Hi, our biggest customer, a large pool-equipment manufacturer, wants a corded robotic pool cleaner on tracks to sell under its own name. It's for families with pools up to 10 m long and 5 m deep. It has to scrub and vacuum the floor, climb the walls, and find its own way round. It should cross 10 m in 70 seconds and filter at least 12 m³ an hour, holding back anything over 0.1 mm. Allow for 1 kg of wet debris, which the owner must be able to empty without turning a dripping robot over. Expect chlorine or salt, grit and full sun.

It gets stored on a shelf bay 480 mm deep, 450 wide and 280 high, and it must weigh under 7 kg dry, without the cable. People will haul it out full of water, so allow 150 N on whatever they hold. If something on it opens, it should take a 30 N shove at its far edge when fully open. The customer already has the poolside supply and floating cable: 30 V DC, and no more than 120 W while running. The electrics need IP68 at full depth, and the 5.6 mm child's test finger of IEC 61032 must not reach anything that spins fast.

Plan on 60,000 a year. They reopen the price every January, so aim for 110 dollars in parts and labour, without supply and cable, and don't put in anything we'd have to defend twice. We're a plastics moulder with a hand-assembly hall: people with screwdrivers, and no gluing or welding line. Wear parts should be easy to change, because returns come back to us.

## Design

I start with the wall, because it sets the layout. I aim for a wet weight near 0.35 kg, so about 3.4 N pulls the robot down the tiles. Something must press the tracks on, and the filtered water can do it if it leaves through the top. I plan on 14 m³/h, or 3.9 l/s. Through roughly 1,800 mm² of open outlet that is 2.2 m/s and a thrust of 3.9 × 2.2 = 8.6 N. With the suction under the hull I estimate 12 N. The tracks then need a friction of 3.4 / 12 = 0.28 to hold, which wet tile should give.

**One path for the water**

Water enters through a 37 × 126 mm slot in the floor, rises into a basket, passes outward through 70 micron mesh into the hull, and is drawn up by the pump to a duct under the lid. A filter bag under the robot would be simpler, but the owner would have to turn it over. A basket that lifts out of the top avoids that. A flap on its inlet keeps the debris in when the pump stops.

The whole hull is on the suction side, so every opening in it is a way past the filter. The pockets behind the floor grids are therefore boxes, closed but for the slots that hold the grids, and the basket stands on a closed sill. The drain windows at the rear have a soft flap outside them. Suction holds it shut, and it swings open when the robot is lifted by its front and the tail hangs down.

The pump is a three-blade axial impeller, 66 mm across, directly on an upright motor at 2,800 rpm. Its blades climb 13.8 mm in 96 degrees, so without slip it would move 27 m³/h. I count on just over half. Neither the thirty-six vanes round the inlet nor the ribs over the exhaust leave a way wider than 4.8 mm, so the test finger stays out on both sides.

The pump draws 3.8 A at 24 V, 91 W, and gives 0.22 N m × 293 rad/s = 64 W at the shaft. The other 27 W must leave a sealed box. I pass the motor's stainless end shield through the cover into the inflow. At 0.6 W/K there and 0.3 W/K through the box, the case runs 30 K above the water.

**One motor for two tracks**

Two gearmotors would steer best. But the second, with its seal and bridge, would be bought 60,000 times and argued over every January, and it would need the place where the control board lies. I use one. Its 14-tooth pinion turns a 53-tooth ring gear inside the right front wheel. The same ring turns the brush, and the brush carries the drive across to the left wheel, so there is no cross shaft.

At 100 rpm on the pinion the wheels turn at 26 rpm and the robot travels at 0.18 m/s. The fin tips move at 0.39 m/s, so they scrub instead of rolling.

Torque at the pinion adds up as follows:
- The brush takes an estimated 0.5 N m.
- The wheels run on plain bushings under two track runs of 27 N each. At a friction of 0.2 that costs about 0.23 N m.
- Grip limits the pull to about 12 × 0.5 = 6 N, or 0.10 N m.

That makes 0.83 N m against 1.0 rated, and the rest must cover the shaft seal, the seal still to come round the pinion's journal, and the gears' own friction. At the 1.7 N m peak the tooth force is 1.7 / 0.014 = 121 N. On acetal teeth 8 mm wide, module 2, that bends the root to about 27 MPa, against some 60 MPa at yield; fatigue in chlorinated water is to be tested.

Both tracks always turn together, so the robot steers by trim. The gearmotor lies on the right, and two of the three foam floats are on the left. With the pump slowed, the lightly loaded left track slips and drag swings the robot round. At full flow both tracks are pressed down and it runs straight.

The tracks are TPU loops moulded 1.5% short, so they need no tensioner: 98 mm² × 18 MPa × 0.015 gives about 27 N in each run.

**Hull, box and shell**

At 60,000 a year I mould nearly everything. The hull, guards and side panels are ABS. The outer covers are ASA for the sun. Gears and wheels are acetal, and their bushings HDPE, which doesn't swell in water. The basket is PP. The price aim also decides the fastening: 71 thread-forming stainless screws go straight into moulded bosses, without inserts.

The rear wheels sit on hollow arms. Moulded in one with the hull, their sideways axles would need long slides in our largest tool. I make each arm part of a side panel, drawn along the axle, and screw it to posts in the hull's corner. That costs stiffness.

The motor box is PP-GF30 with a screwed cover, since we can't weld it and returns must be opened. A 3 mm cord in a 2.3 mm groove is squeezed 23% under sixteen screws. Pressure at 5 m, 49 kPa, pushes the cover further onto its seal. It also puts 1.3 kN on the cover, whose bending has to be worked out.

The hand grip is a recess in the front cover. Its cup has a front wall that bears under the shell's ledge, so most of the lift goes straight into the shell. If the hull resists the pull without tilting, the front pair of shell screws takes 150 × 297 / 203 = 219 N, or 110 N each. Over about 8 mm of full 2.9 mm thread that is 110 / (π × 2.9 × 8) = 1.5 MPa of shear, against roughly 25 MPa for ASA.

The lid opens 115 degrees onto two stops. A 30 N push about 230 mm from the hinge, against stops about 20 mm from it, puts some 170 N on each.

**Wiring, assembly and service**

The customer's cable ends at a keyed socket on the box. Inside, supply, gearmotor and pump have plugs of 3.96, 2.5 and 5 mm pitch, so none fits another's header. Leads are 1 mm², and 0.5 mm² for the gearmotor. Loops let the cover be lifted to unplug them.

The motor unit is built and leak-tested on the bench, then screwed into the hull. Floats, shell, side panels and guards follow, then brush, wheels and tracks, and last the front cover, basket and lid. A wheel comes off after its cap, one screw, its retainer and the track. The brush skin unbuttons with the roller in place, and two screws free the front cover for a cable change.

**Check against the brief**

- **Size:** met, 427 × 400 × 250 mm over tracks, wheel caps and outlet, in a bay of 480 × 450 × 280 mm.
- **Mass:** met, 6.26 kg against 7 kg.
- **10 m in 70 s:** met at rated speed, 56 s. The brush's drag is to be tested.
- **Power:** met at rated load, 3.7 A × 30 V = 111 W against 120 W. At the gearmotor's 1.4 A limit it is missed, 24 × (3.8 + 1.4) = 125 W: there the controller must slow the pump.
- **Test finger:** met, 4.8 mm against 5.6 mm.
- **Filtering to 0.1 mm:** missed, except for the water that passes the 70 micron mesh. Eight 4.5 mm weep holes in the hull's floor, two 4 mm drains in the grip cup, the slots round the floor grids' legs, the gap round the drive pinion's journal and the unsealed seams let some water past; how much is to be tested. Holes that wide pass coarse grit. Before release the holes need mesh and the gaps need seals; how fast the hull then drains has to be tested, and whether its air still gets out as it is lowered: 0.35 litres left inside would float the robot. The model has neither this mesh nor these seals yet.
- **1 kg of debris, emptied from above:** met for room, with a little over 2 litres. The clasp's hold is to be tested.
- **12 m³/h, wall climbing, finding its way, IP68 at 5 m, life in chlorine, salt, grit and sun:** to be tested. Plain lip seals bear about 50 kPa, less at 2,800 rpm, so both shafts need a type rated for 5 m. The hull's rear, the guards and the side panels stand in the sun too, so these mouldings need ASA.
- **No gluing or welding:** met, with screws, snaps and press fits.
- **Wear parts easy to change:** met for tracks, bushings, brush skin and mesh, and for the gearmotor's shaft seal. The drive's hole in the hull's right wall is 19 mm wide, so that the 18 mm coupler and then the seal come out sideways once the right track, front wheel, pinions and guard are off. A 17.5 mm hole would pass the pinion's journal but not the coupler, and the seal would come out only after the wheels, guards, side panels, shell and motor unit. The price is a gap of (19 − 15.4) / 2 = 1.8 mm to seal round the journal, which has tapered from 16 to 15.4 mm where it passes the wall.
- **150 N lift and 30 N on the lid:** the screws have margin. The grip cup, the hull's flange under the screws and the lid stops are to be tested. 150 N on the cable or the basket's handle, and 30 N on the basket's open door, must still be calculated.
- **110 dollars:** not costed; quotes and assembly times are needed. The single gearmotor, moulded parts and direct screws serve it.

Some weak spots stay open. Steering depends on trim, so the floats must be tuned in a tank. Air trapped in the hull or brush upsets it, so the owner must lower the robot tilted, which the customer has yet to agree to. The gears' contact ratio is 1.45 on true centres, but I estimate 1.1 once play and flex open the mesh; that needs measuring under load. A rear arm may move 1 to 1.5 mm under 100 N, and needs deeper ribs if the track then wanders. In a jam a track's slack run goes loose and may skip a tooth, unless the bridge's limit comes down. The fins reach only 0.65 mm past the cleats, so the brush skin will need changing sooner than I'd like; a wear test must show how soon. The pump's current shunt has no amplifier, so its dry-running signal is small; it must get one.

design.py (build123d, millimetres) builds the pieces and their assembly, and ends with product, the parts list, where each made piece names the folder of its shop programs. Its other words: bodies: what moves as one, the first standing still; joins: how the copies of a body hold; joints: a tree, each at 0 in the pose drawn; after: joints that move first; holds_by: the pair that keeps a setting, or hand, or load; stops: copies that meet at the end of a range; couples: gears, screws, belts and cables; rolls: how it runs on the floor; springs: their two ends; cables: drawn only; order: each copy with the way it comes from, and how far; show: about six seconds of the product at work; set: formed after fitting; comes_out: pulls right out; along: threaded on before the wire is fixed; in_place: wound, tied or threaded where it sits; limbs: a latch, tab or flap that bends as part of its piece; yearly: how many are made in a year; spec: the ratings, loads, sizes and flows of such a product; drives: what moves each axis; tools: tool points with their payload. Part 1 of 3:

FILE: design.py
"""Corded robotic pool cleaner on two tracks. x runs from the front axle to the rear, z up from the pool floor, the left side is -y."""

from functools import cache
from math import acos, atan2, cos, degrees, hypot, pi, radians, sin, tan

from build123d import *


# ---------------------------------------------------------------- mouldings and screws
WALL = 2.5
DRAFT = 0.6
SLIP = 0.2  # play of moulded fits
PRESS, PIN_BEAD = 0.04, 0.08  # a grooved pin's shank in its hole, and the height of the beads beside its grooves
BARB = 0.6
SMALL, MEDIUM, LARGE = 2.9, 3.5, 4.2  # thread-forming screws
PILOT = {SMALL: 2.3, MEDIUM: 2.8, LARGE: 3.3}
CLEAR = {SMALL: 3.3, MEDIUM: 4.0, LARGE: 4.7}
BOSS = {SMALL: 6.6, MEDIUM: 7.6, LARGE: 8.8}

# ---------------------------------------------------------------- tracks and wheels
WHEELBASE = 318
TRACK_IN, TRACK_WIDTH = 159, 41  # inner edge from the middle plane; heights on wheels and tracks count from it
TRACK_PITCH, TRACK_TEETH, FRONT_TEETH, REAR_TEETH = 10.18, 94, 40, 22
BELT, CLEAT = 2.4, 3.2
TRACK_STRETCH = 0.015  # it is moulded 14 mm short: about 27 N in each run, and still taut after the wheels' play, scatter and swelling
TOOTH_HIGH, TOOTH_ROOT, TOOTH_TIP = 2.0, 4.0, 2.8
GUIDE_FROM, GUIDE_TO, GUIDE_HIGH, GUIDE_TIP = 25, 33, 7, 2.2
FRONT_R, REAR_R = (teeth * TRACK_PITCH / (2 * pi) for teeth in (FRONT_TEETH, REAR_TEETH))
FRONT_Z, REAR_Z = (r + BELT / 2 + CLEAT for r in (FRONT_R, REAR_R))
SLOPE = degrees(atan2(REAR_Z - FRONT_Z, WHEELBASE))  # of the line through both axles
DRUM, FLANGE_FROM, WHEEL_FACE = 24.3, 33.7, 41
CAP_R, CAP_BACK = 62, 37.4
REAR_LIP_R, REAR_CAP_R = 33.8, 20.5
FRONT_NECK_R, REAR_NECK_R = 50.3, 21
SPOKES, SPOKE_WEB, SPOKE_OUT_R, SPOKE_IN_R = 5, 27, 46.5, 22
REAR_WEB, REAR_LEG_R = 21.8, 20
STUB_D, STUB_BORE, STUB_SHOULDER, STUB_END, STUB_BOSS = 23.4, 18.4, -1.5, 30, 4
BUSHING_D, HUB_FROM, HUB_TO, RETAINER_R = 28.2, 1, 29.5, 17.5

# ---------------------------------------------------------------- gears and brush
MODULE, RING_TEETH, PINION_TEETH, BACKLASH = 2, 53, 14, 0.35
GEAR_FROM, GEAR_TO, RING_TO = 12.7, 20.7, 22
CENTRES = MODULE * (RING_TEETH - PINION_TEETH) / 2
DRIVE_ANGLE, BRUSH_ANGLE = 29, 237.4  # of the pinions round the front axle
DRIVE_X, DRIVE_Z = CENTRES * cos(radians(DRIVE_ANGLE)), FRONT_Z + CENTRES * sin(radians(DRIVE_ANGLE))
BRUSH_X, BRUSH_Z = CENTRES * cos(radians(BRUSH_ANGLE)), FRONT_Z + CENTRES * sin(radians(BRUSH_ANGLE))
JOURNAL_D, BUSH_D, BUSH_SEAT, BUSH_LONG, BUSH_KEY = 16, 20.6, 169.2, 18, 3
HEX, HEX_FROM = 12.6, 117
BRUSH_R, BRUSH_HUB_R, FINS, FIN_ROOT, FIN_TIP, FIN_LEAN = 37, 20.5, 18, 1.5, 1, 4  # the fins sweep 0.65 past the cleats: each drags on the floor for 21 degrees, longer than from row to row
SLIT = 1.5  # between the fins, as wide as the mould's blades need
FINS_A_SIDE, FIN_PITCH, FIN_TWIST = 7, 17.3, 1  # beside the middle one of a row; each stands so many degrees on from the last, in a shallow V
TAB_EDGES = (-7.5, -5.5, -3.5, -1.5, 1.5, 3.5, 5.5, 7.5)  # of the skin's tabs, in fins from the middle
BUTTON_NECK, BUTTON_HEAD, BUTTON_THICK = 8, 9.8, 2.2
CORE_D, CORE_BORE, CORE_HALF = 36, 31.6, 130
END_R, END_RIM = 23, 8  # the collar at each end of the brush
DOG_WIDE, DOG_DEEP, END_CATCH, END_BARB = 6, 6, 9, 0.6  # the brush ends' drive dogs and catches
END_WEB, FLOOD_SLOTS, FLOOD_R, FLOOD_WIDE, FLOOD_ARC = 3, 4, 11.5, 3.2, 25  # each brush end's web, and its slots between the dogs and catches

# ---------------------------------------------------------------- chassis
FLOOR, TUB_TOP, TUB_HALF, TUB_REAR, TUB_CORNER, TUB_WALL = 20, 165, 143, 287, 66, 3
TUB_FRONT = [(16, TUB_HALF, 5), (-6, 112, 60), (-17, 55, 150)]
TUB_ARCH = [(-30, 101), (17.5, 62, 28), (19, FLOOR, 4)]  # round the brush
DRAIN_FOOT, DRAIN_HEAD = (279, FLOOR), (TUB_REAR, 74)
RIB_FROM_X, RIB_FOOT, RIB_PITCH = 160, 80, 8.5
RIB_FLARE = [(RIB_FOOT, 3), (118, 5), (TUB_TOP - 1, 12)]  # height, depth
INTAKE_X, INTAKE_LONG, INTAKE_HALF, THROAT_TOP = 178, 37, 63, 40
GRID_X0, GRID_X1, GRID_Y0, GRID_Y1, POCKET_ROOF = 152, 226, 110.5, 139.5, 33
GRID_LEGS = (GRID_X0 + 4, GRID_X1 - 4)
SKIRT_FRONT, SKIRT_REAR, CROSS_SKIRT_X, CROSS_SKIRT_LONG = (35, 128), (258, 83), 247, 148
SKIRT_LONG = hypot(SKIRT_REAR[0] - SKIRT_FRONT[0], SKIRT_REAR[1] - SKIRT_FRONT[1])
SKIRT_DROP, SKIRT_BASE, SHEET, STUD_D = 15, 10, 2, 3.6
WEEP_HOLES = [(143, 74), (149, 84), (214, 67), (227, 67)]
FLAP_HALF, FLAP_KNOBS, FLAP_KNOB_Z = 88, range(-70, 71, 28), 65
KNOB_D, KNOB_HOLE, KNOB_HEAD = 4.2, 4.8, 6.4
GATE_X, GATE_RING, PRY_NOTCH = 137, 7, (3.5, 10, 1.8)
GUARD_R, GUARD_BACK, GUARD_RIM, EAR_R, EAR_FACE, LINK_FACE = 57, 146, 157.5, 19.5, 140, 135
GUARD_TOWERS, GUARD_RIBS, GUARD_SEAT, GUARD_LIP_R = [(34, -38), (48, -6), (46, 57)], (100, 140, 180), 157, 61.5  # towers: radius and angle round the front axle
GUARD_COLLAR_R, GUARD_COLLAR_TOP, GUARD_TIES = 20, 168, (-56, -22)  # the collar round the front wheel's hub, and the angles of its ties to the stub
PANEL_FACE, PANEL_END, LEDGE_OUT, ARM_FACE, ARM_RIM, ARM_R = 153, 237, 183, 128, 155.8, 28
PANEL_TOP = [(PANEL_END, 79), (40, 115)]
ARM_ROOT = [(295, ARM_FACE, 16), (271, 107)]  # the arm's inner face sweeps into the tub
PANEL_PEGS, PEG_D = [(82, 80), (214, 68)], 6
ARM_POSTS, ARM_LEVELS, ARM_PILOT, ARM_SEAT = (243, 260), (33, 68), 14, 7  # where each arm is screwed to the tub's corner
ARM_BRACES, ARM_BRACE_TOP = [((266, 18), (296, 66)), ((266, 76), (296, 15))], 146
SHELL_SCREWS = [(100, 151), (303, 45)]

# ---------------------------------------------------------------- shell, covers, lid
DECK = (205, 0.0875)  # the rim's plane: its height over the front axle, and its rise to the rear
OPENING = [(-10, 0), (-7, 58), (0, 92), (18, 118), (48, 128), (100, 128), (165, 125), (220, 117), (253, 103), (268, 78), (274, 48), (277, 0)]
SHELL_WALL, RIM_WIDE, RIM_FALL, LEDGE_WIDE, SEAM = 3, 6, 2.2, 6, 0.8
SHELL_ROWS = [  # from the hem up to the brow: a plane, and how far the skin stands outside each point of the opening
    ((88, 0.17), [43, 43, 44, 50, 55, 57, 58, 59, 58, 55, 53, 52]),
    ((135, 0.15), [30, 31, 33, 40, 43, 44, 44, 44, 43, 37, 35, 34]),
    ((175, 0.148), [15.5, 16.5, 17.6, 20.3, 21.5, 21.3, 21.3, 20.4, 19, 14.5, 12.5, 11.5]),
    ((179, 0.148), [14, 15, 16, 18, 20, 20.5, 20.3, 18, 16, 12, 10, 9])]
HEM = [(-70, 87), (-32, 87, 8), (-14, 131, 25), (10, 145, 30), (60, 139, 100), (138, 120, 50), (200, 137, 150), (262, 152, 150), (345, 165)]
CROWN_FROM, CROWN_STEP, CROWN = -35, 35, [-4, 2.5, 10, 16.5, 19.3, 19.5, 18.3, 16.3, 13.5, 10.5, 7]  # the deck's height over the rim
CROWN_ACROSS = [(0, 1), (45, 0.93), (85, 0.62), (110, 0.3), (130, 0), (150, -0.33)]
SCOOP_X = (204, 250, 285)  # the ridge's waist, and the outlet's front and rear
SCOOP_ROWS = [  # height; front edge at the ridge and at the rim; half the ridge's width in front and at those three places
    (0, 147, 113, 66, (63, 68, 56)), (2.8, 136, 106, 51, (48, 56, 45)), (9, 127, 103, 39, (36, 46, 35)), (17, 123, 101, 32, (29, 40.5, 29)), (27, 121, 100, 28, (25, 38, 26))]
SCOOP_ROUND, OUTLET_TOP = 5, (311.4, -0.26)
OUTLET_RAMP = [(190, 234), (229.5, 239.8, 25), (247, 260)]
MOUTH_FRONT, MOUTH_REAR, MOUTH_WIDE, MOUTH_NARROW = 243.5, 284, 33.5, 29
GRILLE_DEEP, GRILLE_LIP, CELL, CELL_WALL = 5, 1.6, 12.4, 1.4
NOTCH_HALF, NOTCH_FLOOR, HINGE_X, HINGE_Z, HINGE_PIN, LID_SWING = 56.5, 212.8, 276, 224.5, 2.5, 115
TAIL, TAIL_FOOT = [(250, NOTCH_HALF - 0.6), (280, NOTCH_HALF - 0.6, 7), (288, 33, 50), (290, 0, 200)], 213.5  # the lid's skirt in the shell's notch
NOTCH_FRONT, STOP_X, STOP_Y, STOP_Z, STOP_THICK, STOP_FOOT, LEG_REAR = 262.7, 255.5, 42, 226.6, 4, 207, 288  # the lid's two stops
SEAM_X = 100
TONGUE = [(SEAM_X, 150), (SEAM_X, 57, 13), (45, 41)]  # half of the seam round the lid's tongue and the latch
LATCH_FRONT, LATCH_REAR, LATCH_BOW, SHELF = 44, 72, 3, 208
RECESS = [(5, 0, 400), (12, 90, 15), (59, 90, 11), (49, 48, 120), (35, 0, 120)]
RECESS_TOP, RECESS_SEAM, RECESS_DRAFT, RECESS_ROUND = 232, 186, 3.5, 3
GRIP_FRONT, GRIP_FLOOR, GRIP_SCREW, GRIP_WALL_END, GRIP_SLIDE = [(-12, 0, 420), (-1, 90, 15)], 160, (17, 98), 15, 6
GRIP_LUG, GRIP_GUSSET = 4, 21
CABLE_HOLE, CABLE_HOLE_D, INSERT_WIDE = (66, -110), 21, 26
DISH_D, DISH_DEEP, DISH_TILT = 33, 3.4, (13, -7)
PEG_FOOT, PEG_REACH, INSERT_SCREW, INSERT_SEAT = 204, 10.5, (87, -117), 203
COVER_SCREW, COVER_TAB = (106, 110), SHELF - WALL
PIVOT_X, PIVOT_Z, PIVOT_D, LATCH_SWING, ARM_Y, HOOK_Y = 88, 222, 3, 15, 29.5, 20
LATCH_BAR, SPRING_X, SPRING_TOP, SPRING_D, SPRING_WIRE, SPRING_FREE = 211, 77.5, 225, 7, 0.8, 16
DUCT_FLOOR, DUCT_HALF, DUCT_FRONT, DUCT_SCREWS = 197, 35.5, 98.5, [(155, 68), (222, 68)]

# ---------------------------------------------------------------- motor unit
BOX_FRONT, BOX_REAR, BOX_HALF, BOX_FLOOR, BOX_TOP, BOX_WALL = 7, 124, 116, 26, 118, 3
BOX_LID = BOX_TOP + BOX_WALL
# The floor steps up beside the pump motor, so that the box holds little air low down.
BOARD_STEP, GEARMOTOR_STEP, WELL_LEFT, WELL_RIGHT = 62, 50, -44, 38
BOX_LUG = 7.2  # from the box's wall to its screws
BOX_END_SCREWS = [(x, s * (BOX_HALF + BOX_LUG)) for x in (40, 82) for s in (-1, 1)]
BOX_SCREWS = [(x, y) for x in (BOX_FRONT - BOX_LUG, BOX_REAR + BOX_LUG) for y in range(-100, 101, 40)] + BOX_END_SCREWS
BOX_BOSS = 15  # how deep its screw bosses run
BOX_FEET, FOOT_Z = [(x, s * 129) for x in (64, 98) for s in (-1, 1)], 34
CORD, GROOVE_WIDE, GROOVE_DEEP = 3, 3.8, 2.3
SHAFT_D, SHAFT_FLATS, SEAL_D, SEAL_HIGH, LEAD_IN = 8, 6, 16, 5, 1  # lip seal 8 x 16 x 5
GEARBOX_FACE, DRIVE_SHAFT_END, GEARMOTOR_FOOT, GEARMOTOR_SCREWS = 110, 133, GEARMOTOR_STEP + 16, [(64, 66), (64, 100)]
GEARMOTOR_D, GEARMOTOR_CRADLE, NOSE_D, NOSE_FIT = 38, 46, 14, 0.05  # its nose centres it in the bore behind the seal
COUPLER_FROM, COUPLER_TO, COUPLER_D, COUPLER_FLOAT, TONGUE_THICK, TONGUE_DEEP = 124, 140, 18, 1, 6, 5
PUMP_X, PUMP_FACE, PUMP_D, PUMP_LONG = 88, 110, 63, 79
WET_END_D, WET_END_HIGH, RING_BORE, RING_CORD, RING_GROOVE, RING_Z = 50, 14, 45, 2.5, 3, 5.5  # the pump motor's end shield, with its O-ring 45 x 2.5
IMPELLER_R, IMPELLER_FROM, IMPELLER_TO, PUMP_SHAFT_END, TIP_GAP = 33, 143, 161, 156, 1.5
SHROUD_DECK, MANIFOLD_REAR, SHROUD_SCREWS = 162.5, 132, [(x, s * 45) for x in (66, 110) for s in (-1, 1)]
SOCKET, SOCKET_D, SOCKET_FLAT = (66, -92), 16, 7
BOARD_AT, BOARD_LONG, BOARD_WIDE, BOARD_THICK, BOARD_HOLE = (72, -75, BOARD_STEP + 12), 80, 66, 1.6, (35, 28)
BOARD_CORNER, BOARD_HOLE_D, SUPPLY_VOLTS = 3, 3.2, 30
BOARD_PLUGS = {"supply": (-19, -26), "drive": (-19, 26), "pump": (19, 26)}
PLUG_PITCH = {"supply": 3.96, "drive": 2.5, "pump": 5}  # latching JST VH (10 A), XA (3 A) and NV (10 A): each lead fits only its own header
DESICCANT_AT = (43, -14)
# With one drive motor it steers by its trim. The gearmotor lies on the right, and two of the three floats on the left: under water most of its weight bears on the right
# track, but well inside that track's edge, and the floats sit high, so that it rights itself. With the pump slowed the left track slips, and the water's drag swings it round.
# At full flow jet and suction press both tracks down with 12 N, and it runs straight.
FLOAT_LONG, FLOAT_WIDE, FLOAT_FOOT, FLOAT_TOP, FLOAT_POST, FLOAT_GRIP = 80, 38, 150, 194, 12, 22
FRONT_FLOAT, SIDE_FLOAT = (109, -99), (178, -120)  # the front float has a twin on the right

# ---------------------------------------------------------------- basket
BASKET_X, BASKET_LONG, BASKET_HALF, BASKET_TAPER, BASKET_WALL = 192, 106, 93, 1.2, 2
DOOR_Z, CAGE_FOOT, CAGE_TOP, COLLAR_TOP = 28, 30, 176, DUCT_FLOOR  # the shut lid lies on the collar; the tub's floor gives what the sizes stray
POST_WIDE, RAIL_HIGH, BASKET_SCREW = 17, 12, (51.5, 91.5)
HANDLE_Z, HANDLE_REACH = 187.5, 97
DOOR_PIN, INLET_TOP = (BASKET_X + 55, 34), 66
GUIDE_PLAY, GUIDE_FLARE, GUIDE_TOP, MOUTH_LEAD = 0.7, 16, 64, 1.4  # the tub's guides for the basket
MESH_THICK, PANEL_THICK = 0.3, 2.6
PANEL_RIB, HEAD_LIP = PANEL_THICK + BASKET_WALL, 5  # the depth of the panels' ribs, and of the frame's lips outside their heads


# ================================================================ sketches and features
def lean(height, draft=DRAFT):
    return abs(height) * tan(radians(draft))


def deck(x):
    return DECK[0] + DECK[1] * x


def rect(x0, x1, y0, y1, r=0):
    return [(x0, y0, r), (x1, y0, r), (x1, y1, r), (x0, y1, r)]


def both(half):
    """A whole outline from the corners of its +y half."""
    return [*half, *((p[0], -p[1], *p[2:]) for p in half[::-1] if p[1])]


def pairs(*places):
    return [(x, s * y) for x, y in places for s in (-1, 1)]


def polar(r, angle):
    return r * cos(radians(angle)), r * sin(radians(angle))


def outline(corners, grow=0.0):
    """A closed wire through corners (x, y) or (x, y, radius), moved outward by grow."""
    spots = [Vector(*c[:2]) for c in corners]
    turn = 1 if sum(a.cross(b).Z for a, b in zip(spots, spots[1:] + spots[:1])) > 0 else -1
    rounds = []
    for k, p in enumerate(spots):
        u, v = (p - spots[k - 1]).normalized(), (spots[(k + 1) % len(spots)] - p).normalized()
        p = p + Vector(u.Y + v.Y, -u.X - v.X) * (turn * grow / (1 + u.dot(v)))
        r = corners[k][2] if len(corners[k]) > 2 else 0
        r = r and max(r + (grow if turn * u.cross(v).Z > 0 else -grow), 0.4)
        half = acos(min(u.dot(v), 1)) / 2
        rounds.append((p - u * (r * tan(half)), r and p + (v - u).normalized() * (r / cos(half) - r), p + v * (r * tan(half))))
    edges = []
    for (a, mid, b), after in zip(rounds, rounds[1:] + rounds[:1]):
        edges += [Edge.make_three_point_arc(a, mid, b)] if isinstance(mid, Vector) else []
        edges.append(Edge.make_line(b, after[0]))
    return Wire(edges)


def sketch(corners, at=0.0, grow=0.0, on=Plane.XY):
    """The face inside these corners, looking along the plane's normal."""
    face = Face(outline(corners, grow))
    return on.offset(at) * (face if face.normal_at().Z > 0 else -face)


def section(corners):
    """A half section (radius, height) to revolve about z."""
    return sketch(corners, on=Plane.XZ)


def block(corners, start, end, draft=DRAFT, grow=0.0, on=Plane.XY):
    """The outline at start, drawn to end and narrowing on its way by the draft."""
    way = on.z_dir * (1 if end > start else -1)
    solid = Solid.extrude(sketch(corners, start, grow, on), way * abs(end - start))
    if not draft:
        return solid
    sides = [f for f in solid.faces() if abs(f.normal_at().dot(way)) < 0.5]
    return solid.draft(sides, Plane(on.offset(start).origin, z_dir=way), draft)


def across(corners, y0=-250, y1=250, grow=0.0):
    """A side profile (x, z), drawn from y0 to y1."""
    return block(corners, -y0, -y1, 0, grow, Plane.XZ)


def slab(x0, x1, y0, y1, z0, z1):
    return Solid.make_box(abs(x1 - x0), abs(y1 - y0), abs(z1 - z0), Plane((min(x0, x1), min(y0, y1), min(z0, z1))))


def peg(x, y, start, end, d, draft=DRAFT, on=Plane.XY):
    """A round of diameter d at start that narrows toward end by the draft."""
    at = Plane(on.from_local_coords((x, y, start)), x_dir=on.x_dir, z_dir=on.z_dir * (1 if end > start else -1))
    long = abs(end - start)
    return Solid.make_cone(d / 2, d / 2 - lean(long, draft), long, at) if draft else Solid.make_cylinder(d / 2, long, at)


def hole(x, y, start, end, d, on=Plane.XY):
    return peg(x, y, start, end, d, 0, on)


def bore_y(x, z, y0, y1, d):
    return hole(x, z, -y0, -y1, d, Plane.XZ)


def boss(x, y, tip, root, screw):
    return peg(x, y, tip, root, BOSS[screw], -DRAFT)


def pilot(x, y, mouth, end, screw):
    """A screw's core hole, with its lead-in."""
    way = 1 if end > mouth else -1
    return peg(x, y, mouth, end, PILOT[screw] + 0.1, 0.55).fuse(peg(x, y, mouth, mouth + way * 0.6, PILOT[screw] + 0.8, 40))


def rib(a, b, root, tip, thick):
    """A straight rib from a to b, of that thickness at its tip."""
    n = (Vector(*b) - Vector(*a)).normalized().cross(Vector(0, 0, thick / 2))
    return block([(p[0] + s * n.X, p[1] + s * n.Y) for p, s in ((a, 1), (b, 1), (b, -1), (a, -1))], tip, root, -DRAFT)


def under(plane, drop=0.0, x0=-100, x1=400):
    """All that lies below a plane (height at x = 0, rise)."""
    return across([(x0, 0), (x1, 0), *((x, plane[0] + plane[1] * x - drop) for x in (x1, x0))])


def around(solid, count, first=0.0):
    return [solid.rotate(Axis.Z, first + 360 * k / count) for k in range(count)]


def flipped(solid):
    return solid.mirror(Plane.XZ)


def cut(*tools):
    add(list(tools), mode=Mode.SUBTRACT)


def keep(tool):
    add(tool, mode=Mode.INTERSECT)


def common(a, b):
    return max((a & b).solids(), key=lambda solid: solid.volume)


def ring(half, plane, like, drop=0.0):
    """A smooth closed section through the points of its +y half, lifted onto a plane, and spaced as the outline like."""
    model = both(like[::-1])
    run = [0.0]
    for a, b in zip(model, model[1:] + model[:1]):
        run.append(run[-1] + hypot(b[0] - a[0], b[1] - a[1]))
    spots = [Vector(x, y, plane[0] + plane[1] * x - drop) for x, y in both(half[::-1])]
    across_rear = Vector(0, half[-2][1] / run[1], 0)
    return Wire([Edge.make_spline(spots, [across_rear] * 2, periodic=True, parameters=run, scale=False)])


def skinned(*bands):
    """One solid from bands of sections; each band is smooth, and meets the next in a crease."""
    lofts = [Solid.make_loft(list(band)) for band in bands]
    skins = [f for solid in lofts for f in solid.faces() if len(f.edges()) > 1]
    solid = Solid(Shell([*skins, Face(bands[0][0]), Face(bands[-1][-1])]))
    return solid.fix() if solid.volume > 0 and solid.is_valid else Solid(Shell(solid.faces())).fix()


def snap_leg(face, thick, wide, root, catch, ramp=0.0):
    """A leg from root to past catch. Its barb stands on the side x = face, away from the leg's thickness; with a ramp it can be prised out again."""
    way, out = (1 if catch > root else -1), (-1 if thick > 0 else 1)
    leg = block(rect(*sorted((face, face + thick)), -wide / 2, wide / 2), root, catch + 3 * way)
    hook = [(face + out * (BARB - ramp), catch)] * (ramp > 0) + [(face + out * BARB, catch + ramp * way)]
    tooth = [(face - out * 0.5, catch), *hook, (face + out * BARB, catch + (ramp / 2 + 0.6) * way), (face - out * 0.5, catch + 2.9 * way)]
    return leg.fuse(across(tooth, 0.5 - wide / 2, wide / 2 - 0.5))


# ================================================================ shell, front cover and lid
def opening(out, plane=DECK, drop=0.0):
    """The shell's opening, widened by out (one size, or one for each point)."""
    spots, half = [Vector(*p) for p in both(OPENING)], []
    for k, far in enumerate(out if isinstance(out, list) else [out] * len(OPENING)):
        back, ahead = spots[k] - spots[k - 1], spots[k + 1] - spots[k]
        along = (back.normalized() * ahead.length + ahead.normalized() * back.length).normalized()
        half.append((spots[k].X - along.Y * far, spots[k].Y + along.X * far if OPENING[k][1] else 0))
    return ring(half, plane, OPENING, drop)


def opening_prism(out):
    return Solid.extrude(Face(opening(out, (140, 0))), (0, 0, 125))


@cache
def shell_body(inset=0.0):
    """The shell's outer form, or the room that lies inset under its skin."""
    *rows, brow = [opening([d - inset * steep for d in out], plane) for (plane, out), steep in zip(SHELL_ROWS, (1.03, 1.08, 1.2, 1.2))]
    if inset:
        return skinned(rows, [rows[-1], brow], [brow, opening(RIM_WIDE + 2 - inset * 1.3, drop=WALL + min(inset, SHELL_WALL) * WALL / SHELL_WALL)])
    edge, lip, seat = opening(RIM_WIDE, drop=RIM_FALL), opening(0), opening(-0.3, drop=WALL)
    return skinned(rows, [rows[-1], brow], [brow, edge], [edge, lip], [lip, seat])


def below_hem(grow=0.0):
    return across([*HEM, (HEM[-1][0], 40), (HEM[0][0], 40)], grow=grow)


def hinge_bores():
    """The seats of the lid's pins, and the wider ways in to them."""
    return [bore_y(HINGE_X, HINGE_Z, s * (NOTCH_HALF - 1), s * 200, HINGE_PIN - PRESS).fuse(bore_y(HINGE_X, HINGE_Z, s * (NOTCH_HALF + 9), s * 200, HINGE_PIN + 0.3)) for s in (-1, 1)]


STOP_WALL = STOP_Y + STOP_THICK / 2 + 0.8


def shell_stops():
    """A wall with a finger over each of the lid's legs, and a rib that ties it to the hinge."""
    inner, under_deck = STOP_Y - STOP_THICK / 2 - 0.5, shell_body(SHELL_WALL / 2)
    wall = common(rib((STOP_X, STOP_WALL + 0.3), (STOP_X, 125), STOP_Z, STOP_FOOT, STOP_THICK - 0.35), under_deck)
    tie = common(rib((STOP_X, NOTCH_HALF + 1.4), (305, NOTCH_HALF + 1.4), 230, STOP_FOOT, 3), under_deck)
    finger = [(inner, STOP_Z), (STOP_WALL, STOP_Z), (STOP_WALL + 0.2, STOP_Z - 6), (NOTCH_HALF - 1, STOP_Z - 6), (NOTCH_HALF - 1, STOP_Z - 3.2), (STOP_WALL - 1, STOP_Z + 5.5), (inner + 0.1, STOP_Z + 5.5)]
    stop = wall.fuse(tie, block(finger, STOP_X - STOP_THICK / 2, STOP_X + STOP_THICK / 2, 0, on=Plane.YZ))
    return [stop, flipped(stop)]


def shell_lugs():
    """Seats of the front cover's rear tabs."""
    x, y = COVER_SCREW
    seat = block(rect(x - 8, x + 9, y - 8, y + 14.5, 2), COVER_TAB - WALL, deck(x) - WALL - 1.2, -DRAFT)
    lug = seat.cut(block(rect(x - 12, x + 14, y - 12, y + 11.8), COVER_TAB, 230, -1)).fuse(boss(x, y, COVER_TAB - 11, COVER_TAB - 1, MEDIUM))
    return [lug, flipped(lug)]


def make_shell():
    with BuildPart() as shell:
        add(shell_body())
        cut(below_hem())
        cut(shell_body(SHELL_WALL))
        cut(opening_prism(-LEDGE_WIDE))
        # bosses that stand on the chassis
        add([common(boss(x, y, TUB_TOP, 215, SMALL), shell_body(SHELL_WALL / 2)) for x, y in pairs(*SHELL_SCREWS)])
        cut(*(common(pilot(x, y, TUB_TOP, TUB_TOP + 24, SMALL), shell_body(SHELL_WALL - 0.5)) for x, y in pairs(*SHELL_SCREWS)))
        add(shell_lugs())
        cut(*(pilot(x, y, COVER_TAB, COVER_TAB - 11, MEDIUM) for x, y in pairs(COVER_SCREW)))
        # hinge eyes, the lid's stops, and the notch with a sill close round the lid's skirt
        add([block(rect(HINGE_X - 4, HINGE_X + 3, *sorted((s * (NOTCH_HALF - 2), s * (NOTCH_HALF + 9)))), HINGE_Z + 0.5, HINGE_Z - 3.5) for s in (-1, 1)])
        add(shell_stops())
        add(common(slab(HINGE_X + 3, 300, -NOTCH_HALF - 1, NOTCH_HALF + 1, NOTCH_FLOOR - WALL, NOTCH_FLOOR), shell_body(SHELL_WALL / 2)))
        cut(block(rect(NOTCH_FRONT, 320, -NOTCH_HALF, NOTCH_HALF), NOTCH_FLOOR, 240, -DRAFT),
            block(both([(HINGE_X, TAIL[0][1] - 0.6), (TAIL[1][0] + 0.2, TAIL[1][1] - 0.6, 5), *TAIL[2:]]), NOTCH_FLOOR + 1, NOTCH_FLOOR - 6, -DRAFT, 0.7))
        cut(*hinge_bores(), *(slab(HINGE_X, LEG_REAR + 0.7, y - 2.7, y + 2.7, STOP_FOOT, NOTCH_FLOOR + 1) for y in (-STOP_Y, STOP_Y)))
    return shell.part


@cache
def dome(drop=0.0):
    """The crowned deck that the front cover, the latch and the lid share."""
    sections = []
    for k, crown in enumerate(CROWN):
        x = CROWN_FROM + k * CROWN_STEP
        arch = [Vector(x, y, deck(x) + 0.5 + crown * part - drop) for y, part in [*((-y, p) for y, p in CROWN_ACROSS[:0:-1]), *CROWN_ACROSS]]
        feet = [arch[-1], Vector(x, arch[-1].Y, 130 - drop), Vector(x, arch[0].Y, 130 - drop), arch[0]]
        sections.append(Wire([Edge.make_spline(arch, parameters=[p.Y for p in arch]), *(Edge.make_line(a, b) for a, b in zip(feet, feet[1:]))]))
    return Solid.make_loft(sections)


def on_plane(corners, plane, drop=0.0, grow=0.0):
    tilt = Plane((0, 0, plane[0] - drop), x_dir=(1, 0, plane[1]), z_dir=(-plane[1], 0, 1))
    return tilt * outline([(c[0] * hypot(1, plane[1]), *c[1:]) for c in corners], grow)


@cache
def scoops(drop=0.0):
    """The two hollows beside the lid's ridge and outlet."""
    rows = [on_plane([(rim - 5, 160), (ridge, wide, 27), *zip(SCOOP_X, halves, (90, 30, 12)), (330, halves[-1] - 22), (330, 160)], DECK, drop - high, drop * min(high / 20, 0.7))
            for high, ridge, rim, wide, halves in SCOOP_ROWS]
    scoop = Solid.make_loft(rows)
    return scoop, flipped(scoop)


def mouth(stretch=1.0):
    """Corners of the outlet's mouth, seen from above; or stretched, as they lie on its sloping face."""
    half = [(MOUTH_FRONT - 0.5, 0, 150), (MOUTH_FRONT + 1, MOUTH_WIDE + 0.7, 9), (MOUTH_REAR - 2.5, MOUTH_NARROW, 9), (MOUTH_REAR + 0.3, 0, 120)]
    return [(x * stretch, *rest) for x, *rest in both(half)]


def tail(grow=0.0):
    return block(both(TAIL), TAIL_FOOT + grow, 256, 2, grow)


@cache
def lid_body(drop=0.0):
    """The lid's skin with its ridge and outlet, or what lies more than drop under it."""
    outlet = across([*OUTLET_RAMP, (312, 260), (312, 200), (OUTLET_RAMP[0][0], 200)], -75, 75, -drop)
    if drop:
        return common(dome(drop).fuse(outlet), under(OUTLET_TOP, drop, x1=305)).cut(*scoops(drop))
    crown = dome().cut(*scoops())
    brinks = [e for e in max(crown.faces(), key=lambda f: f.center().Z).edges() if SEAM_X < (e @ 0.5).X < 312 and abs((e @ 0.5).Y) < 120]
    return common(crown.fillet(SCOOP_ROUND, brinks).fuse(outlet.cut(*scoops())), under(OUTLET_TOP, x1=305))


def lid_room(drop):
    """The hollow under the lid, as far back as its skirt."""
    return lid_body(drop).cut(slab(HINGE_X - 4, 400, -NOTCH_HALF, NOTCH_HALF, TAIL_FOOT - drop / 10, 300).cut(tail(-drop)))


def latch_outline(grow=0.0):
    (_, root, _), (tip_x, tip) = TONGUE[1:]
    side = lambda x: tip + (root - tip) * (x - tip_x) / (SEAM_X - tip_x) + grow
    return [(LATCH_FRONT - LATCH_BOW, 0, 300), (LATCH_FRONT + 1, side(LATCH_FRONT + 1), 5), (LATCH_REAR, side(LATCH_REAR), 0.8), (LATCH_REAR - 2 * LATCH_BOW, 0, 190)]


def latch_pin_bore(d, y0=-60, y1=60):
    return bore_y(PIVOT_X, PIVOT_Z, y0, y1, d)


def lid_hinge_bores():
    return [bore_y(HINGE_X, HINGE_Z, s * (STOP_Y - 4), s * 150, HINGE_PIN + SLIP) for s in (-1, 1)]


def shut(x, z):
    """Where a point of the wide open lid lies when the lid is shut."""
    far, up, turn = x - HINGE_X, z - HINGE_Z, radians(LID_SWING)
    return HINGE_X + far * cos(turn) - up * sin(turn), HINGE_Z + far * sin(turn) + up * cos(turn)


def lid_legs():
    """The lid's inner hinge eyes run on down as legs, which meet the shell's fingers when it is wide open."""
    pad = [shut(STOP_X + 4.3, STOP_Z + 5), shut(STOP_X + 2.7, STOP_Z), shut(STOP_X - 2.5, STOP_Z)]
    heel = [(LEG_REAR - 0.2, pad[-1][1] + 1.5), (LEG_REAR, TAIL_FOOT + 0.2), (HINGE_X + 7.2, TAIL_FOOT + 4), (HINGE_X + 7.2, 240)]
    side = [(HINGE_X - 4.3, 240), (HINGE_X - 4, TAIL_FOOT - 3.5), *pad, *heel]
    return [common(common(across(side), rib((260, y), (300, y), 240, pad[-1][1] - 1, STOP_THICK - 0.2)), lid_body(WALL / 2)) for y in (-STOP_Y, STOP_Y)]


LATCH_TAIL = PIVOT_Z + 5.5
LATCH_STOP = PIVOT_Z + (PIVOT_X - LATCH_REAR - 2) * tan(radians(LATCH_SWING)) - 0.79 / cos(radians(LATCH_SWING))


def make_lid():
    edge = [-SEAM] * 8 + [-SEAM - 0.2, -2, -2.4, -2.4]
    with BuildPart() as lid:
        add(lid_body())
        keep(opening_prism(edge).fuse(tail()))
        keep(block(both([*TONGUE[::-1], (300, 150)]), 150, 260, 0, -SEAM / 2))
        cut(block(both(latch_outline(5)), 150, 260, 0, 1.2), slab(0, LATCH_FRONT + 10, -80, 80, 150, 260))
        cut(lid_room(WALL), slab(HINGE_X - 5, 400, -NOTCH_HALF, NOTCH_HALF, TAIL_FOOT - 1, TAIL_FOOT))
        cut(block(mouth(), 230, 260, 0))
        cut(*(slab(NOTCH_FRONT + 8, 320, s * (NOTCH_HALF - 0.5), s * 90, 200, 240) for s in (-1, 1)))
        # hinge eyes, bosses of the duct panel and seats of the latch
        add(lid_legs())
        add([boss(x, y, DUCT_FLOOR + WALL, deck(x) - WALL / 2, MEDIUM) for x, y in pairs(*DUCT_SCREWS)])
        cut(*(pilot(x, y, DUCT_FLOOR + WALL, deck(x) - WALL - 0.5, MEDIUM) for x, y in pairs(*DUCT_SCREWS)))
        seats = [peg(SPRING_X, 0, SPRING_TOP, 235, SPRING_D + 1, -DRAFT), peg(SPRING_X, 0, SPRING_TOP - 2.5, SPRING_TOP, SPRING_D - 2.5, -5)]
        for s in (-1, 1):
            seats += [rib((PIVOT_X - 4.5, s * (ARM_Y + 3.6)), (PIVOT_X + 4.5, s * (ARM_Y + 3.6)), 238, PIVOT_Z - 4, 2.8),
                      rib((PIVOT_X + 5, s * (ARM_Y - 1)), (PIVOT_X + 9, s * (ARM_Y - 1)), 238, LATCH_TAIL, 2.4),
                      rib((LATCH_REAR + 2, s * ARM_Y), (LATCH_REAR + 6, s * ARM_Y), 238, LATCH_STOP, 2.4)]
        add([common(seat, dome(WALL / 2)) for seat in seats])
        cut(latch_pin_bore(PIVOT_D - PRESS), *lid_hinge_bores())
    return lid.part


OUTLET_STRETCH = hypot(1, OUTLET_TOP[1])
GRILLE_PLACE = Plane((0, 0, OUTLET_TOP[0] - WALL), x_dir=(1, 0, OUTLET_TOP[1]), z_dir=(-OUTLET_TOP[1], 0, 1)).location


def make_grille():
    """Drawn flat: z = 0 bears under the outlet's rim."""
    plan, corner = mouth(OUTLET_STRETCH), (CELL - CELL_WALL) / 2 / cos(pi / 6)
    middle = (MOUTH_FRONT + MOUTH_REAR) / 2 * OUTLET_STRETCH
    cell = block([polar(corner, 60 * k) for k in range(6)], 2, -GRILLE_DEEP - 1)
    comb = Compound([Pos(middle + i * CELL * cos(pi / 6), (j + i % 2 / 2) * CELL) * cell for i in range(-2, 3) for j in range(-4, 4)])
    with BuildPart() as grille:
        add(block(plan, -GRILLE_DEEP, 0, 1, GRILLE_LIP))
        add(block(plan, 0, 1.2, 0, -0.45))
        cut(*(c for c in (comb & block(plan, 2, -GRILLE_DEEP - 1, DRAFT, -1.5)).solids() if c.volume > 50))
    return grille.part


def recess(grow=0.0):
    """The funnel of the handle's pocket in the front cover."""
    return block(both(RECESS), RECESS_TOP, RECESS_SEAM - (0 if grow else 1), RECESS_DRAFT, grow)


def grip_wall(end, draft, grow):
    return block(both([*GRIP_FRONT, *RECESS[2:]]), RECESS_SEAM, end, draft, grow - lean(RECESS_TOP - RECESS_SEAM, RECESS_DRAFT))


def grip_pocket(grow=0.0):
    """The pocket's lower half, which reaches forward under the rim for the fingers."""
    pocket = grip_wall(GRIP_FLOOR - grow, RECESS_DRAFT, grow)
    return pocket.fillet(6 + grow, pocket.faces().sort_by(Axis.Z)[0].edges())


def make_grip_cup():
    x, y = GRIP_SCREW
    with BuildPart() as cup:
        add(grip_pocket(WALL))
        # a front wall that bears under the shell's ledge and shuts the pocket off from the pump, and close behind it gusseted lugs for the cover's bosses
        add(block(rect(x - 7, x + 7, -y - 5, y + 5, 1.5), RECESS_SEAM, RECESS_SEAM - GRIP_LUG, 1))
        slant = block([(-y - 4, RECESS_SEAM), (y + 4, RECESS_SEAM), *((s * v, RECESS_SEAM - z) for s, v, z in ((1, y + 4, 7), (1, y - 15, GRIP_GUSSET), (-1, y - 15, GRIP_GUSSET), (-1, y + 4, 7)))],
                      0, 40, 0, on=Plane.YZ)
        add([common(rib((x + u, -y - 5), (x + u, y + 5), RECESS_SEAM - 1, GRIP_FLOOR, 2), slant) for u in (-5.4, 5.4)])
        front = common(grip_wall(DECK[0], 1, WALL).cut(grip_wall(DECK[0], -1, 0)), under(DECK, 2 * WALL + 0.1))
        add(common(front, block(rect(-30, GRIP_WALL_END, -120, 120), RECESS_SEAM, DECK[0])))
        cut(grip_pocket())
        cut(*(hole(x, y, RECESS_SEAM - GRIP_LUG - 1, RECESS_SEAM, CLEAR[MEDIUM]) for x, y in pairs(GRIP_SCREW)), *(hole(6, s * 30, GRIP_FLOOR - 3, GRIP_FLOOR + 3, 4) for s in (-1, 1)))
    return cup.part


def tongue_pocket(grow=0.0):
    """The sunk shelf under the latch and the lid's tongue."""
    (x, root, r), tip = TONGUE[1:]
    return block(both([(tip[0] - 20, tip[1] - 6), (x, root, r), (x, 160), (140, 160)]), 240, SHELF - grow, 1, SEAM / 2 + 0.25 + grow)


def dish(drop=0.0):
    """The hollow round the cable's hole, square to the deck."""
    x, y = CABLE_HOLE
    r = DISH_D / 2
    bowl = Solid.revolve(section([(0, -DISH_DEEP - 2), (r - 9, -DISH_DEEP - 2), (r - 3, -0.9, 8), (r + 6, 1.6), (r + 6, 12), (0, 12)]), 360, Axis.Z).rotate(Axis.Z, 45)
    return Location((x, y, deck(x) + 5 - drop), (*DISH_TILT, 0)) * bowl


@cache
def deck_room(drop=0.0):
    return dome(drop).cut(dish(drop))


def cover_room(drop):
    return deck_room(drop).cut(recess(drop)).cut(tongue_pocket(drop))


def insert_slot(grow=0.0):
    return slab(CABLE_HOLE[0] - INSERT_WIDE / 2 - grow, CABLE_HOLE[0] + INSERT_WIDE / 2 + grow, -150, CABLE_HOLE[1] + grow, 190, 240)


def cable_way():
    return peg(*CABLE_HOLE, 190, 240, CABLE_HOLE_D - 1, -1.5)


def hook_windows():
    return [slab(PIVOT_X - 11, PIVOT_X - 0.5, s * (HOOK_Y - 5.8), s * (HOOK_Y + 5.8), SHELF - 5, SHELF + 1) for s in (-1, 1)]


def make_front_cover():
    x, y = COVER_SCREW
    with BuildPart() as cover:
        add(deck_room())
        cut(recess())
        fillet([e for e in cover.edges(Select.LAST) if RECESS[0][0] - 3 < e.center().X < 62 and abs(e.center().Y) < 93 and e.bounding_box().min.Z > DECK[0]], RECESS_ROUND)
        keep(opening_prism(-SEAM))
        cut(tongue_pocket())
        cut(cover_room(WALL))
        cut(slab(SEAM_X + 0.5, 320, -150, 150, 140, 260), slab(DUCT_FRONT - 2, 320, -DUCT_HALF - 7, DUCT_HALF + 7, 140, SHELF + 1), *hook_windows())
        # walls beside the duct that keep the pump from drawing through the latch's pocket, and two rests under the latch
        walls = [rib((DUCT_FRONT - 3.4, s * (DUCT_HALF + 0.5)), (DUCT_FRONT - 3.4, s * 62), SHELF, 235, 1.6) for s in (-1, 1)]
        add([common(common(wall, tongue_pocket(WALL / 2)), dome(WALL + 0.5)) for wall in walls])
        add([rib((LATCH_REAR - 7.5, s * ARM_Y), (LATCH_REAR - 2, s * ARM_Y), SHELF, LATCH_BAR - 0.3, 2) for s in (-1, 1)])
        cut(*(across([(80, 190), (120, 190), (120, deck(120) - WALL), (80, deck(80) - WALL)], s * 118, s * 150) for s in (-1, 1)))
        add([block(rect(SEAM_X - 2, x + 7, s * y - 7, s * y + 7, 1), COVER_TAB, SHELF, 0) for s in (-1, 1)])
        cut(cable_way())
        cut(insert_slot(SLIP))
        add([common(boss(u, v, RECESS_SEAM, 230, MEDIUM), dome(WALL / 2)) for u, v in pairs(GRIP_SCREW)])
        add([common(rib((u, v), (u + 8, v * 0.88), 230, RECESS_SEAM + 1, 1.6), dome(WALL / 2)).cut(recess(WALL / 2)) for u, v in pairs(GRIP_SCREW)])
        add(common(boss(*INSERT_SCREW, INSERT_SEAT, 230, SMALL), dome(WALL / 2)))
        cut(*(pilot(u, v, RECESS_SEAM, deck(u) - 1, MEDIUM) for u, v in pairs(GRIP_SCREW)), pilot(*INSERT_SCREW, INSERT_SEAT, INSERT_SEAT + 11.3, SMALL))
        cut(*(hole(x, y, COVER_TAB - 1, SHELF + 1, CLEAR[MEDIUM]) for x, y in pairs(COVER_SCREW)))
    return cover.part

def make_cable_insert():
    x, y = CABLE_HOLE
    foot = slab(0, 100, -150, y - 14, 0, 240)
    with BuildPart() as insert:
        add(insert_slot())
        keep(deck_room())
        keep(opening_prism(-SEAM))
        cut(deck_room(WALL).cut(foot), common(under(DECK, WALL), foot))
        # two tongues under the cover's skin, and two pegs that keep the collar of the cable's grommet from turning
        for s in (-1, 1):
            edge = x + s * INSERT_WIDE / 2
            tongue = common(slab(edge - 3 * s, edge + 3 * s, y - 10, y - 4, 190, 240), deck_room(WALL / 2)).cut(deck_room(WALL + 1.8))
            add(tongue.cut(slab(edge, edge + 4 * s, -150, 0, 190, 240).cut(deck_room(WALL + 0.1))))
        add([common(peg(u, y - 9, PEG_FOOT, 225, 2.4, -1.5), deck_room(WALL / 2)) for u in (x - PEG_REACH, x + PEG_REACH)])
        # a leg down to the screw that holds it under the cover
        u, v = INSERT_SCREW
        add(block(rect(u - 6.7, u + 3.5, v - 3, v + 3, 0.8), INSERT_SEAT, INSERT_SEAT - WALL, 0))
        add(common(across([(u - 6.7, INSERT_SEAT - 1), (u - 4.8, INSERT_SEAT - 1), (u - 5.1, 220), (u - 7, 220)], v - 3, v + 3), deck_room(WALL + 1)))
        cut(cable_way(), hole(u, v, INSERT_SEAT - 3, INSERT_SEAT, CLEAR[SMALL]))
    return insert.part


LATCH_CATCH = SHELF - WALL - 0.3
LATCH_KEEL = [(LATCH_REAR - 8, LATCH_BAR), (PIVOT_X + 1, LATCH_BAR), (PIVOT_X + 8.5, PIVOT_Z)]


def latch_plan():
    return block(both(latch_outline(-0.55)), 200, 240, 0)


def hook_bands(top):
    return [rib((70, s * HOOK_Y), (110, s * HOOK_Y), top, LATCH_CATCH - 7, 10) for s in (-1, 1)]


def make_latch():
    arm = [*LATCH_KEEL, (PIVOT_X + 8.4, LATCH_TAIL), (PIVOT_X + 5.5, LATCH_TAIL), (PIVOT_X + 3, PIVOT_Z + 4), (PIVOT_X - 3, PIVOT_Z + 4), (PIVOT_X - 6, PIVOT_Z - 0.8),
           (LATCH_REAR + 1, PIVOT_Z - 0.8), (LATCH_REAR - 8, PIVOT_Z - 3.3)]
    gusset = [(LATCH_REAR - 16, 223), arm[0], (LATCH_REAR, LATCH_BAR), (LATCH_REAR, 226)]
    hook = [(PIVOT_X - 4.3, LATCH_BAR + 1), (PIVOT_X - 4, LATCH_CATCH - 6), (PIVOT_X - 2.5, LATCH_CATCH - 6), (PIVOT_X + 1.6, LATCH_CATCH - 1), (PIVOT_X + 1.6, LATCH_CATCH),
            (PIVOT_X - 1, LATCH_CATCH), (PIVOT_X - 1.2, LATCH_BAR + 1)]
    with BuildPart() as latch:
        add(latch_plan())
        keep(dome())
        lip = latch_plan().cut(Pos(2.4, 0, 0) * block(both(latch_outline(3)), 190, 250, 0))
        cut(dome(WALL + 0.3).cut(lip.cut(dome(WALL + 2.3))))
        # arms, bar, hooks and spring peg
        for y in (-ARM_Y, ARM_Y):
            add(common(across(arm), rib((40, y), (110, y), LATCH_BAR, 230, 2.5)))
            add(common(common(across(gusset), latch_plan()), rib((40, y), (110, y), 230, LATCH_BAR, 2.9)))
        add([common(across(hook), band) for band in hook_bands(LATCH_BAR + 2)])
        add(slab(LATCH_REAR + 1, PIVOT_X - 1.2, -ARM_Y, ARM_Y, LATCH_BAR, LATCH_BAR + WALL))
        add(peg(SPRING_X, 0, LATCH_BAR + WALL, LATCH_BAR + 2 * WALL, SPRING_D - 2.2, 5))
        cut(latch_pin_bore(PIVOT_D + SLIP))
    return latch.part


DUCT_PLATE = [(DUCT_FRONT, DUCT_HALF + 2, 2), (118, DUCT_HALF + 22, 10), (118, 113, 16), (250, 98, 28)]
DUCT_DISH = rect(160, 232, -38, 38, 12)  # the shallow hollow in its underside
DUCT_RAMP = [(241, DUCT_FLOOR), (264, TAIL_FOOT + 1), (290, TAIL_FOOT + 1)]


def under_ramp(grow=0.0):
    return across([(DUCT_RAMP[0][0] - 10, 180), *DUCT_RAMP, (320, DUCT_RAMP[-1][1]), (320, 180)], -DUCT_HALF - 1, DUCT_HALF + 1, grow)


def duct_channel(grow=0.0):
    return block(rect(DUCT_FRONT + WALL, 320, -DUCT_HALF + WALL, DUCT_HALF - WALL, 3), DUCT_FLOOR + WALL - grow, 250, -DRAFT, grow - 0.2).cut(under_ramp(WALL - grow))


def make_duct_panel():
    top = DUCT_FLOOR + WALL
    with BuildPart() as duct:
        add(block(rect(DUCT_FRONT + 0.2, DUCT_RAMP[-1][0], -DUCT_HALF, DUCT_HALF, 4), DUCT_FLOOR + 1, 250))
        keep(lid_room(WALL + 0.25))
        cut(slab(MOUTH_FRONT - 4.5, 320, -50, 50, 200, 260).cut(under(OUTLET_TOP, WALL + GRILLE_DEEP * OUTLET_STRETCH)))  # the grille's seat
        add(block(both(DUCT_PLATE), DUCT_FLOOR, top + 7).cut(block(both(DUCT_PLATE), top, top + 8, -DRAFT, -WALL)))
        cut(under_ramp(), duct_channel(), block(DUCT_DISH, DUCT_FLOOR, DUCT_FLOOR + 0.6, 75))
        cut(slab(DUCT_FRONT + WALL + 1, MANIFOLD_REAR - WALL, -DUCT_HALF + WALL + 1, DUCT_HALF - WALL - 1, DUCT_FLOOR - 1, top + 1))
        cut(*(hole(x, y, DUCT_FLOOR - 1, top + 1, CLEAR[MEDIUM]) for x, y in pairs(*DUCT_SCREWS)))
    return duct.part


# ================================================================ chassis
def tub_side(z):
    """The outer face of the tub's side wall."""
    return TUB_HALF + lean(z - FLOOR)


@cache
def tub(grow=0.0):
    plan = both([*TUB_FRONT[::-1], (TUB_REAR, TUB_HALF, TUB_CORNER)])
    rise = (DRAIN_HEAD[0] - DRAIN_FOOT[0]) / (DRAIN_HEAD[1] - DRAIN_FOOT[1])
    side = [*TUB_ARCH, (*DRAIN_FOOT, 10), (DRAIN_FOOT[0] + rise * (200 - FLOOR), 200), (TUB_ARCH[0][0], 200)]
    return common(block(plan, FLOOR - 5, TUB_TOP + (2 if grow < 0 else 0), -DRAFT, grow - lean(5)), across(side, grow=grow))


def drain_plane():
    """The sloping rear face under the drain flap: x across the robot, y up the slope, z outward."""
    up = Vector(DRAIN_HEAD[0] - DRAIN_FOOT[0], 0, DRAIN_HEAD[1] - DRAIN_FOOT[1]).normalized()
    return Plane((DRAIN_FOOT[0], 0, DRAIN_FOOT[1]), x_dir=(0, 1, 0), z_dir=(up.Z, 0, -up.X))


def skirt_place(side):
    (x0, y0), (x1, y1) = SKIRT_FRONT, SKIRT_REAR
    return Location(((x0 + x1) / 2, side * (y0 + y1) / 2, FLOOR), (0, 0, side * degrees(atan2(y1 - y0, x1 - x0)) + (0 if side > 0 else 180)))


CROSS_SKIRT_PLACE = Location((CROSS_SKIRT_X, 0, FLOOR), (0, 0, 90))


def stud_places(long):
    count = round(long / 38)
    return [(long / 2 - 8) * (2 * k / (count - 1) - 1) for k in range(count)]


def rib_places():
    """Foot and outward direction of each rib on the left and right sides, round the corners and across the rear."""
    cx, cy = TUB_REAR - TUB_CORNER, TUB_HALF - TUB_CORNER
    half = [(RIB_FROM_X + k * RIB_PITCH, TUB_HALF, 90) for k in range(int((cx - RIB_FROM_X) / RIB_PITCH) + 1)]
    half += [(cx + polar(TUB_CORNER, a)[0], cy + polar(TUB_CORNER, a)[1], a) for a in range(86, 0, -7)]
    half += [(TUB_REAR, y, 0) for y in ((k + 0.5) * RIB_PITCH for k in range(9))]
    return [(x, s * y, s * a) for x, y, a in half for s in (-1, 1)]


GUARD_SCREWS = [(polar(r, a)[0], FRONT_Z + polar(r, a)[1]) for r, a in GUARD_TOWERS]
ARM_SCREWS = [(x, z) for x in ARM_POSTS for z in ARM_LEVELS]


def corner_side(x):
    """The outer face of the tub's rear corner."""
    return TUB_HALF - TUB_CORNER + (TUB_CORNER ** 2 - (x - TUB_REAR + TUB_CORNER) ** 2) ** 0.5


def guard_bosses():
    """On the left wall: the bosses that a guard is pegged on and screwed to."""
    return [FLAT * boss(x, z, GUARD_SEAT, TUB_HALF - 1, MEDIUM) for x, z in GUARD_SCREWS]


def arm_posts():
    """Inside the left rear corner: the posts that an arm is screwed to."""
    half, top = BOSS[MEDIUM] / 2, ARM_LEVELS[1] + BOSS[MEDIUM] / 2
    posts = [block(rect(x - half, x + half, -TUB_HALF, ARM_PILOT + 1.5 - corner_side(x), 2), top, FLOOR + 1, -DRAFT) for x in ARM_POSTS]
    return [common(post, tub(-TUB_WALL / 2)) for post in posts]


def side_cores(side, out=TUB_HALF + 20):
    """Holes in a side wall: the panel's pegs, the pilots of guard and arm, the hollows of the arm's posts, and on the right the way of the drive pinion and its coupler."""
    low, high = ARM_LEVELS
    cores = [peg(x, z, TUB_HALF - 4, out, PEG_D + SLIP / 2, -DRAFT) for x, z in PANEL_PEGS] + [peg(x, z, TUB_HALF - 1, out, PILOT[MEDIUM] - 0.1, -DRAFT) for x, z in GUARD_SCREWS]
    cores += [peg(x, z, GUARD_SEAT - 0.6, out, PILOT[MEDIUM] + 0.3, -3) for x, z in GUARD_SCREWS]
    cores += [peg(x, z, corner_side(x) - ARM_PILOT, out, PILOT[MEDIUM] - 0.1, -DRAFT) for x, z in ARM_SCREWS]
    hollows = ((FLOOR + TUB_WALL, low - 4), (low + 4, high - 4))
    cores += [block(rect(x - 1.5, x + 1.5, *hollow, 1), corner_side(x) - ARM_PILOT + 1, out, -DRAFT) for x in ARM_POSTS for hollow in hollows]
    cores += [hole(DRIVE_X, DRIVE_Z, TUB_HALF - 4, out, COUPLER_D + 1)] * (side > 0)
    return [FLAT * core if side < 0 else flipped(FLAT * core) for core in cores]


def drain_openings(x0=270, x1=300):
    windows = [block(rect(y - 11.5, y + 11.5, 34, 54, 2), x0, x1, -DRAFT, on=Plane.YZ) for y in range(-65, 66, 26)]
    return windows + [hole(y, FLAP_KNOB_Z, x0, x1, KNOB_HOLE, Plane.YZ) for y in FLAP_KNOBS]


INTAKE = rect(INTAKE_X - INTAKE_LONG / 2, INTAKE_X + INTAKE_LONG / 2, -INTAKE_HALF, INTAKE_HALF, 3)


def intake(grow=0.0):
    return block(INTAKE, FLOOR - (0 if grow else 1), THROAT_TOP, 2, grow)


def basket_seat():
    """A closed sill round the throat, on which the basket's door stands, two pads behind it, and ramps that lead it there."""
    inner, x, y = FLOOR + TUB_WALL, BASKET_LONG / 2 - CAGE_LEAN + GUIDE_PLAY, BASKET_HALF - CAGE_LEAN + GUIDE_PLAY
    sill = block(INTAKE, inner, DOOR_Z, DRAFT, 7).cut(block(INTAKE, inner, DOOR_Z, -DRAFT, 5))
    slope = across([(0, inner), (GUIDE_FLARE + 2, inner), (GUIDE_FLARE + 1.5, GUIDE_TOP), (GUIDE_FLARE, GUIDE_TOP), (0.3, CAGE_FOOT + 4)])
    ramp = common(slope, rib((-1, 0), (GUIDE_FLARE + 3, 0), inner, GUIDE_TOP, 1.4))
    places = [(s * x, v, 90 - 90 * s) for s, v in pairs((-1, 35), (1, 35))] + [(u, s * y, 90 * s) for u in (-36, 36) for s in (-1, 1)]
    return [sill, *(rib((u - 5, v), (u + 5, v), inner, DOOR_Z, 2) for u, v in DOOR_PADS), *(Location((BASKET_X + u, v, 0), (0, 0, a)) * ramp for u, v, a in places)]


def float_post(x, y, root, shoulder):
    """A staggered cross that a float is pushed onto, down to a shoulder that runs this far along y."""
    half, top = FLOAT_POST / 2 - 0.2, FLOAT_FOOT + FLOAT_GRIP
    arms = [rib((x, y + s * 2.4), (x + s * (half - 0.6), y + s * 2.4), root, top, 1) for s in (-1, 1)]
    return rib((x, y - half), (x, y + half), root, top, 1).fuse(*arms, rib((x, y + shoulder[0]), (x, y + shoulder[1]), root, FLOAT_FOOT, 1 + 2 * lean(FLOAT_GRIP)))


def grid_pockets(grow=0.0):
    """The closed boxes behind the two grids: open to the hull, they would let the pump draw past the filter."""
    pocket = block(rect(GRID_X0, GRID_X1, GRID_Y0, GRID_Y1, 1), FLOOR, POCKET_ROOF + grow, DRAFT, grow)
    return [pocket, flipped(pocket)]


GRID_Y = (GRID_Y0 + GRID_Y1) / 2
DOOR_PADS = pairs((BASKET_X + 42, 50))


def side_ribs():
    flare = [Wire.make_polygon([(0, -half - 0.15, z), (deep, -half, z), (deep, half, z), (0, half + 0.15, z)]) for z, deep in RIB_FLARE for half in [0.6 + lean(z - RIB_FOOT)]]
    first = Solid.make_loft(flare)
    return [Location((x, y, 0), (0, 0, a)) * first for x, y, a in rib_places()]


def brush_ribs():
    """Ribs under the arch that shelters the brush."""
    arch, ribs = across([(10, 71.5), (-16, 80.5, 4), (-16.3, 100), (10, 100)]).cut(tub(-TUB_WALL / 2)), []
    for y in ((k + 0.5) * RIB_PITCH for k in range(13)):
        front = max(-15.6, -15.6 + (y - 45) * 0.2)
        ribs.append(common(arch, block(rect(front, 30, y - 0.7, y + 0.7), 70, 101, -DRAFT)))
    return ribs + [flipped(r) for r in ribs]


def stud_holes():
    strips = ((skirt_place(-1), SKIRT_LONG), (skirt_place(1), SKIRT_LONG), (CROSS_SKIRT_PLACE, CROSS_SKIRT_LONG))
    return [place * hole(x, 0, -1, TUB_WALL + 1, STUD_D + SLIP) for place, long in strips for x in stud_places(long)]
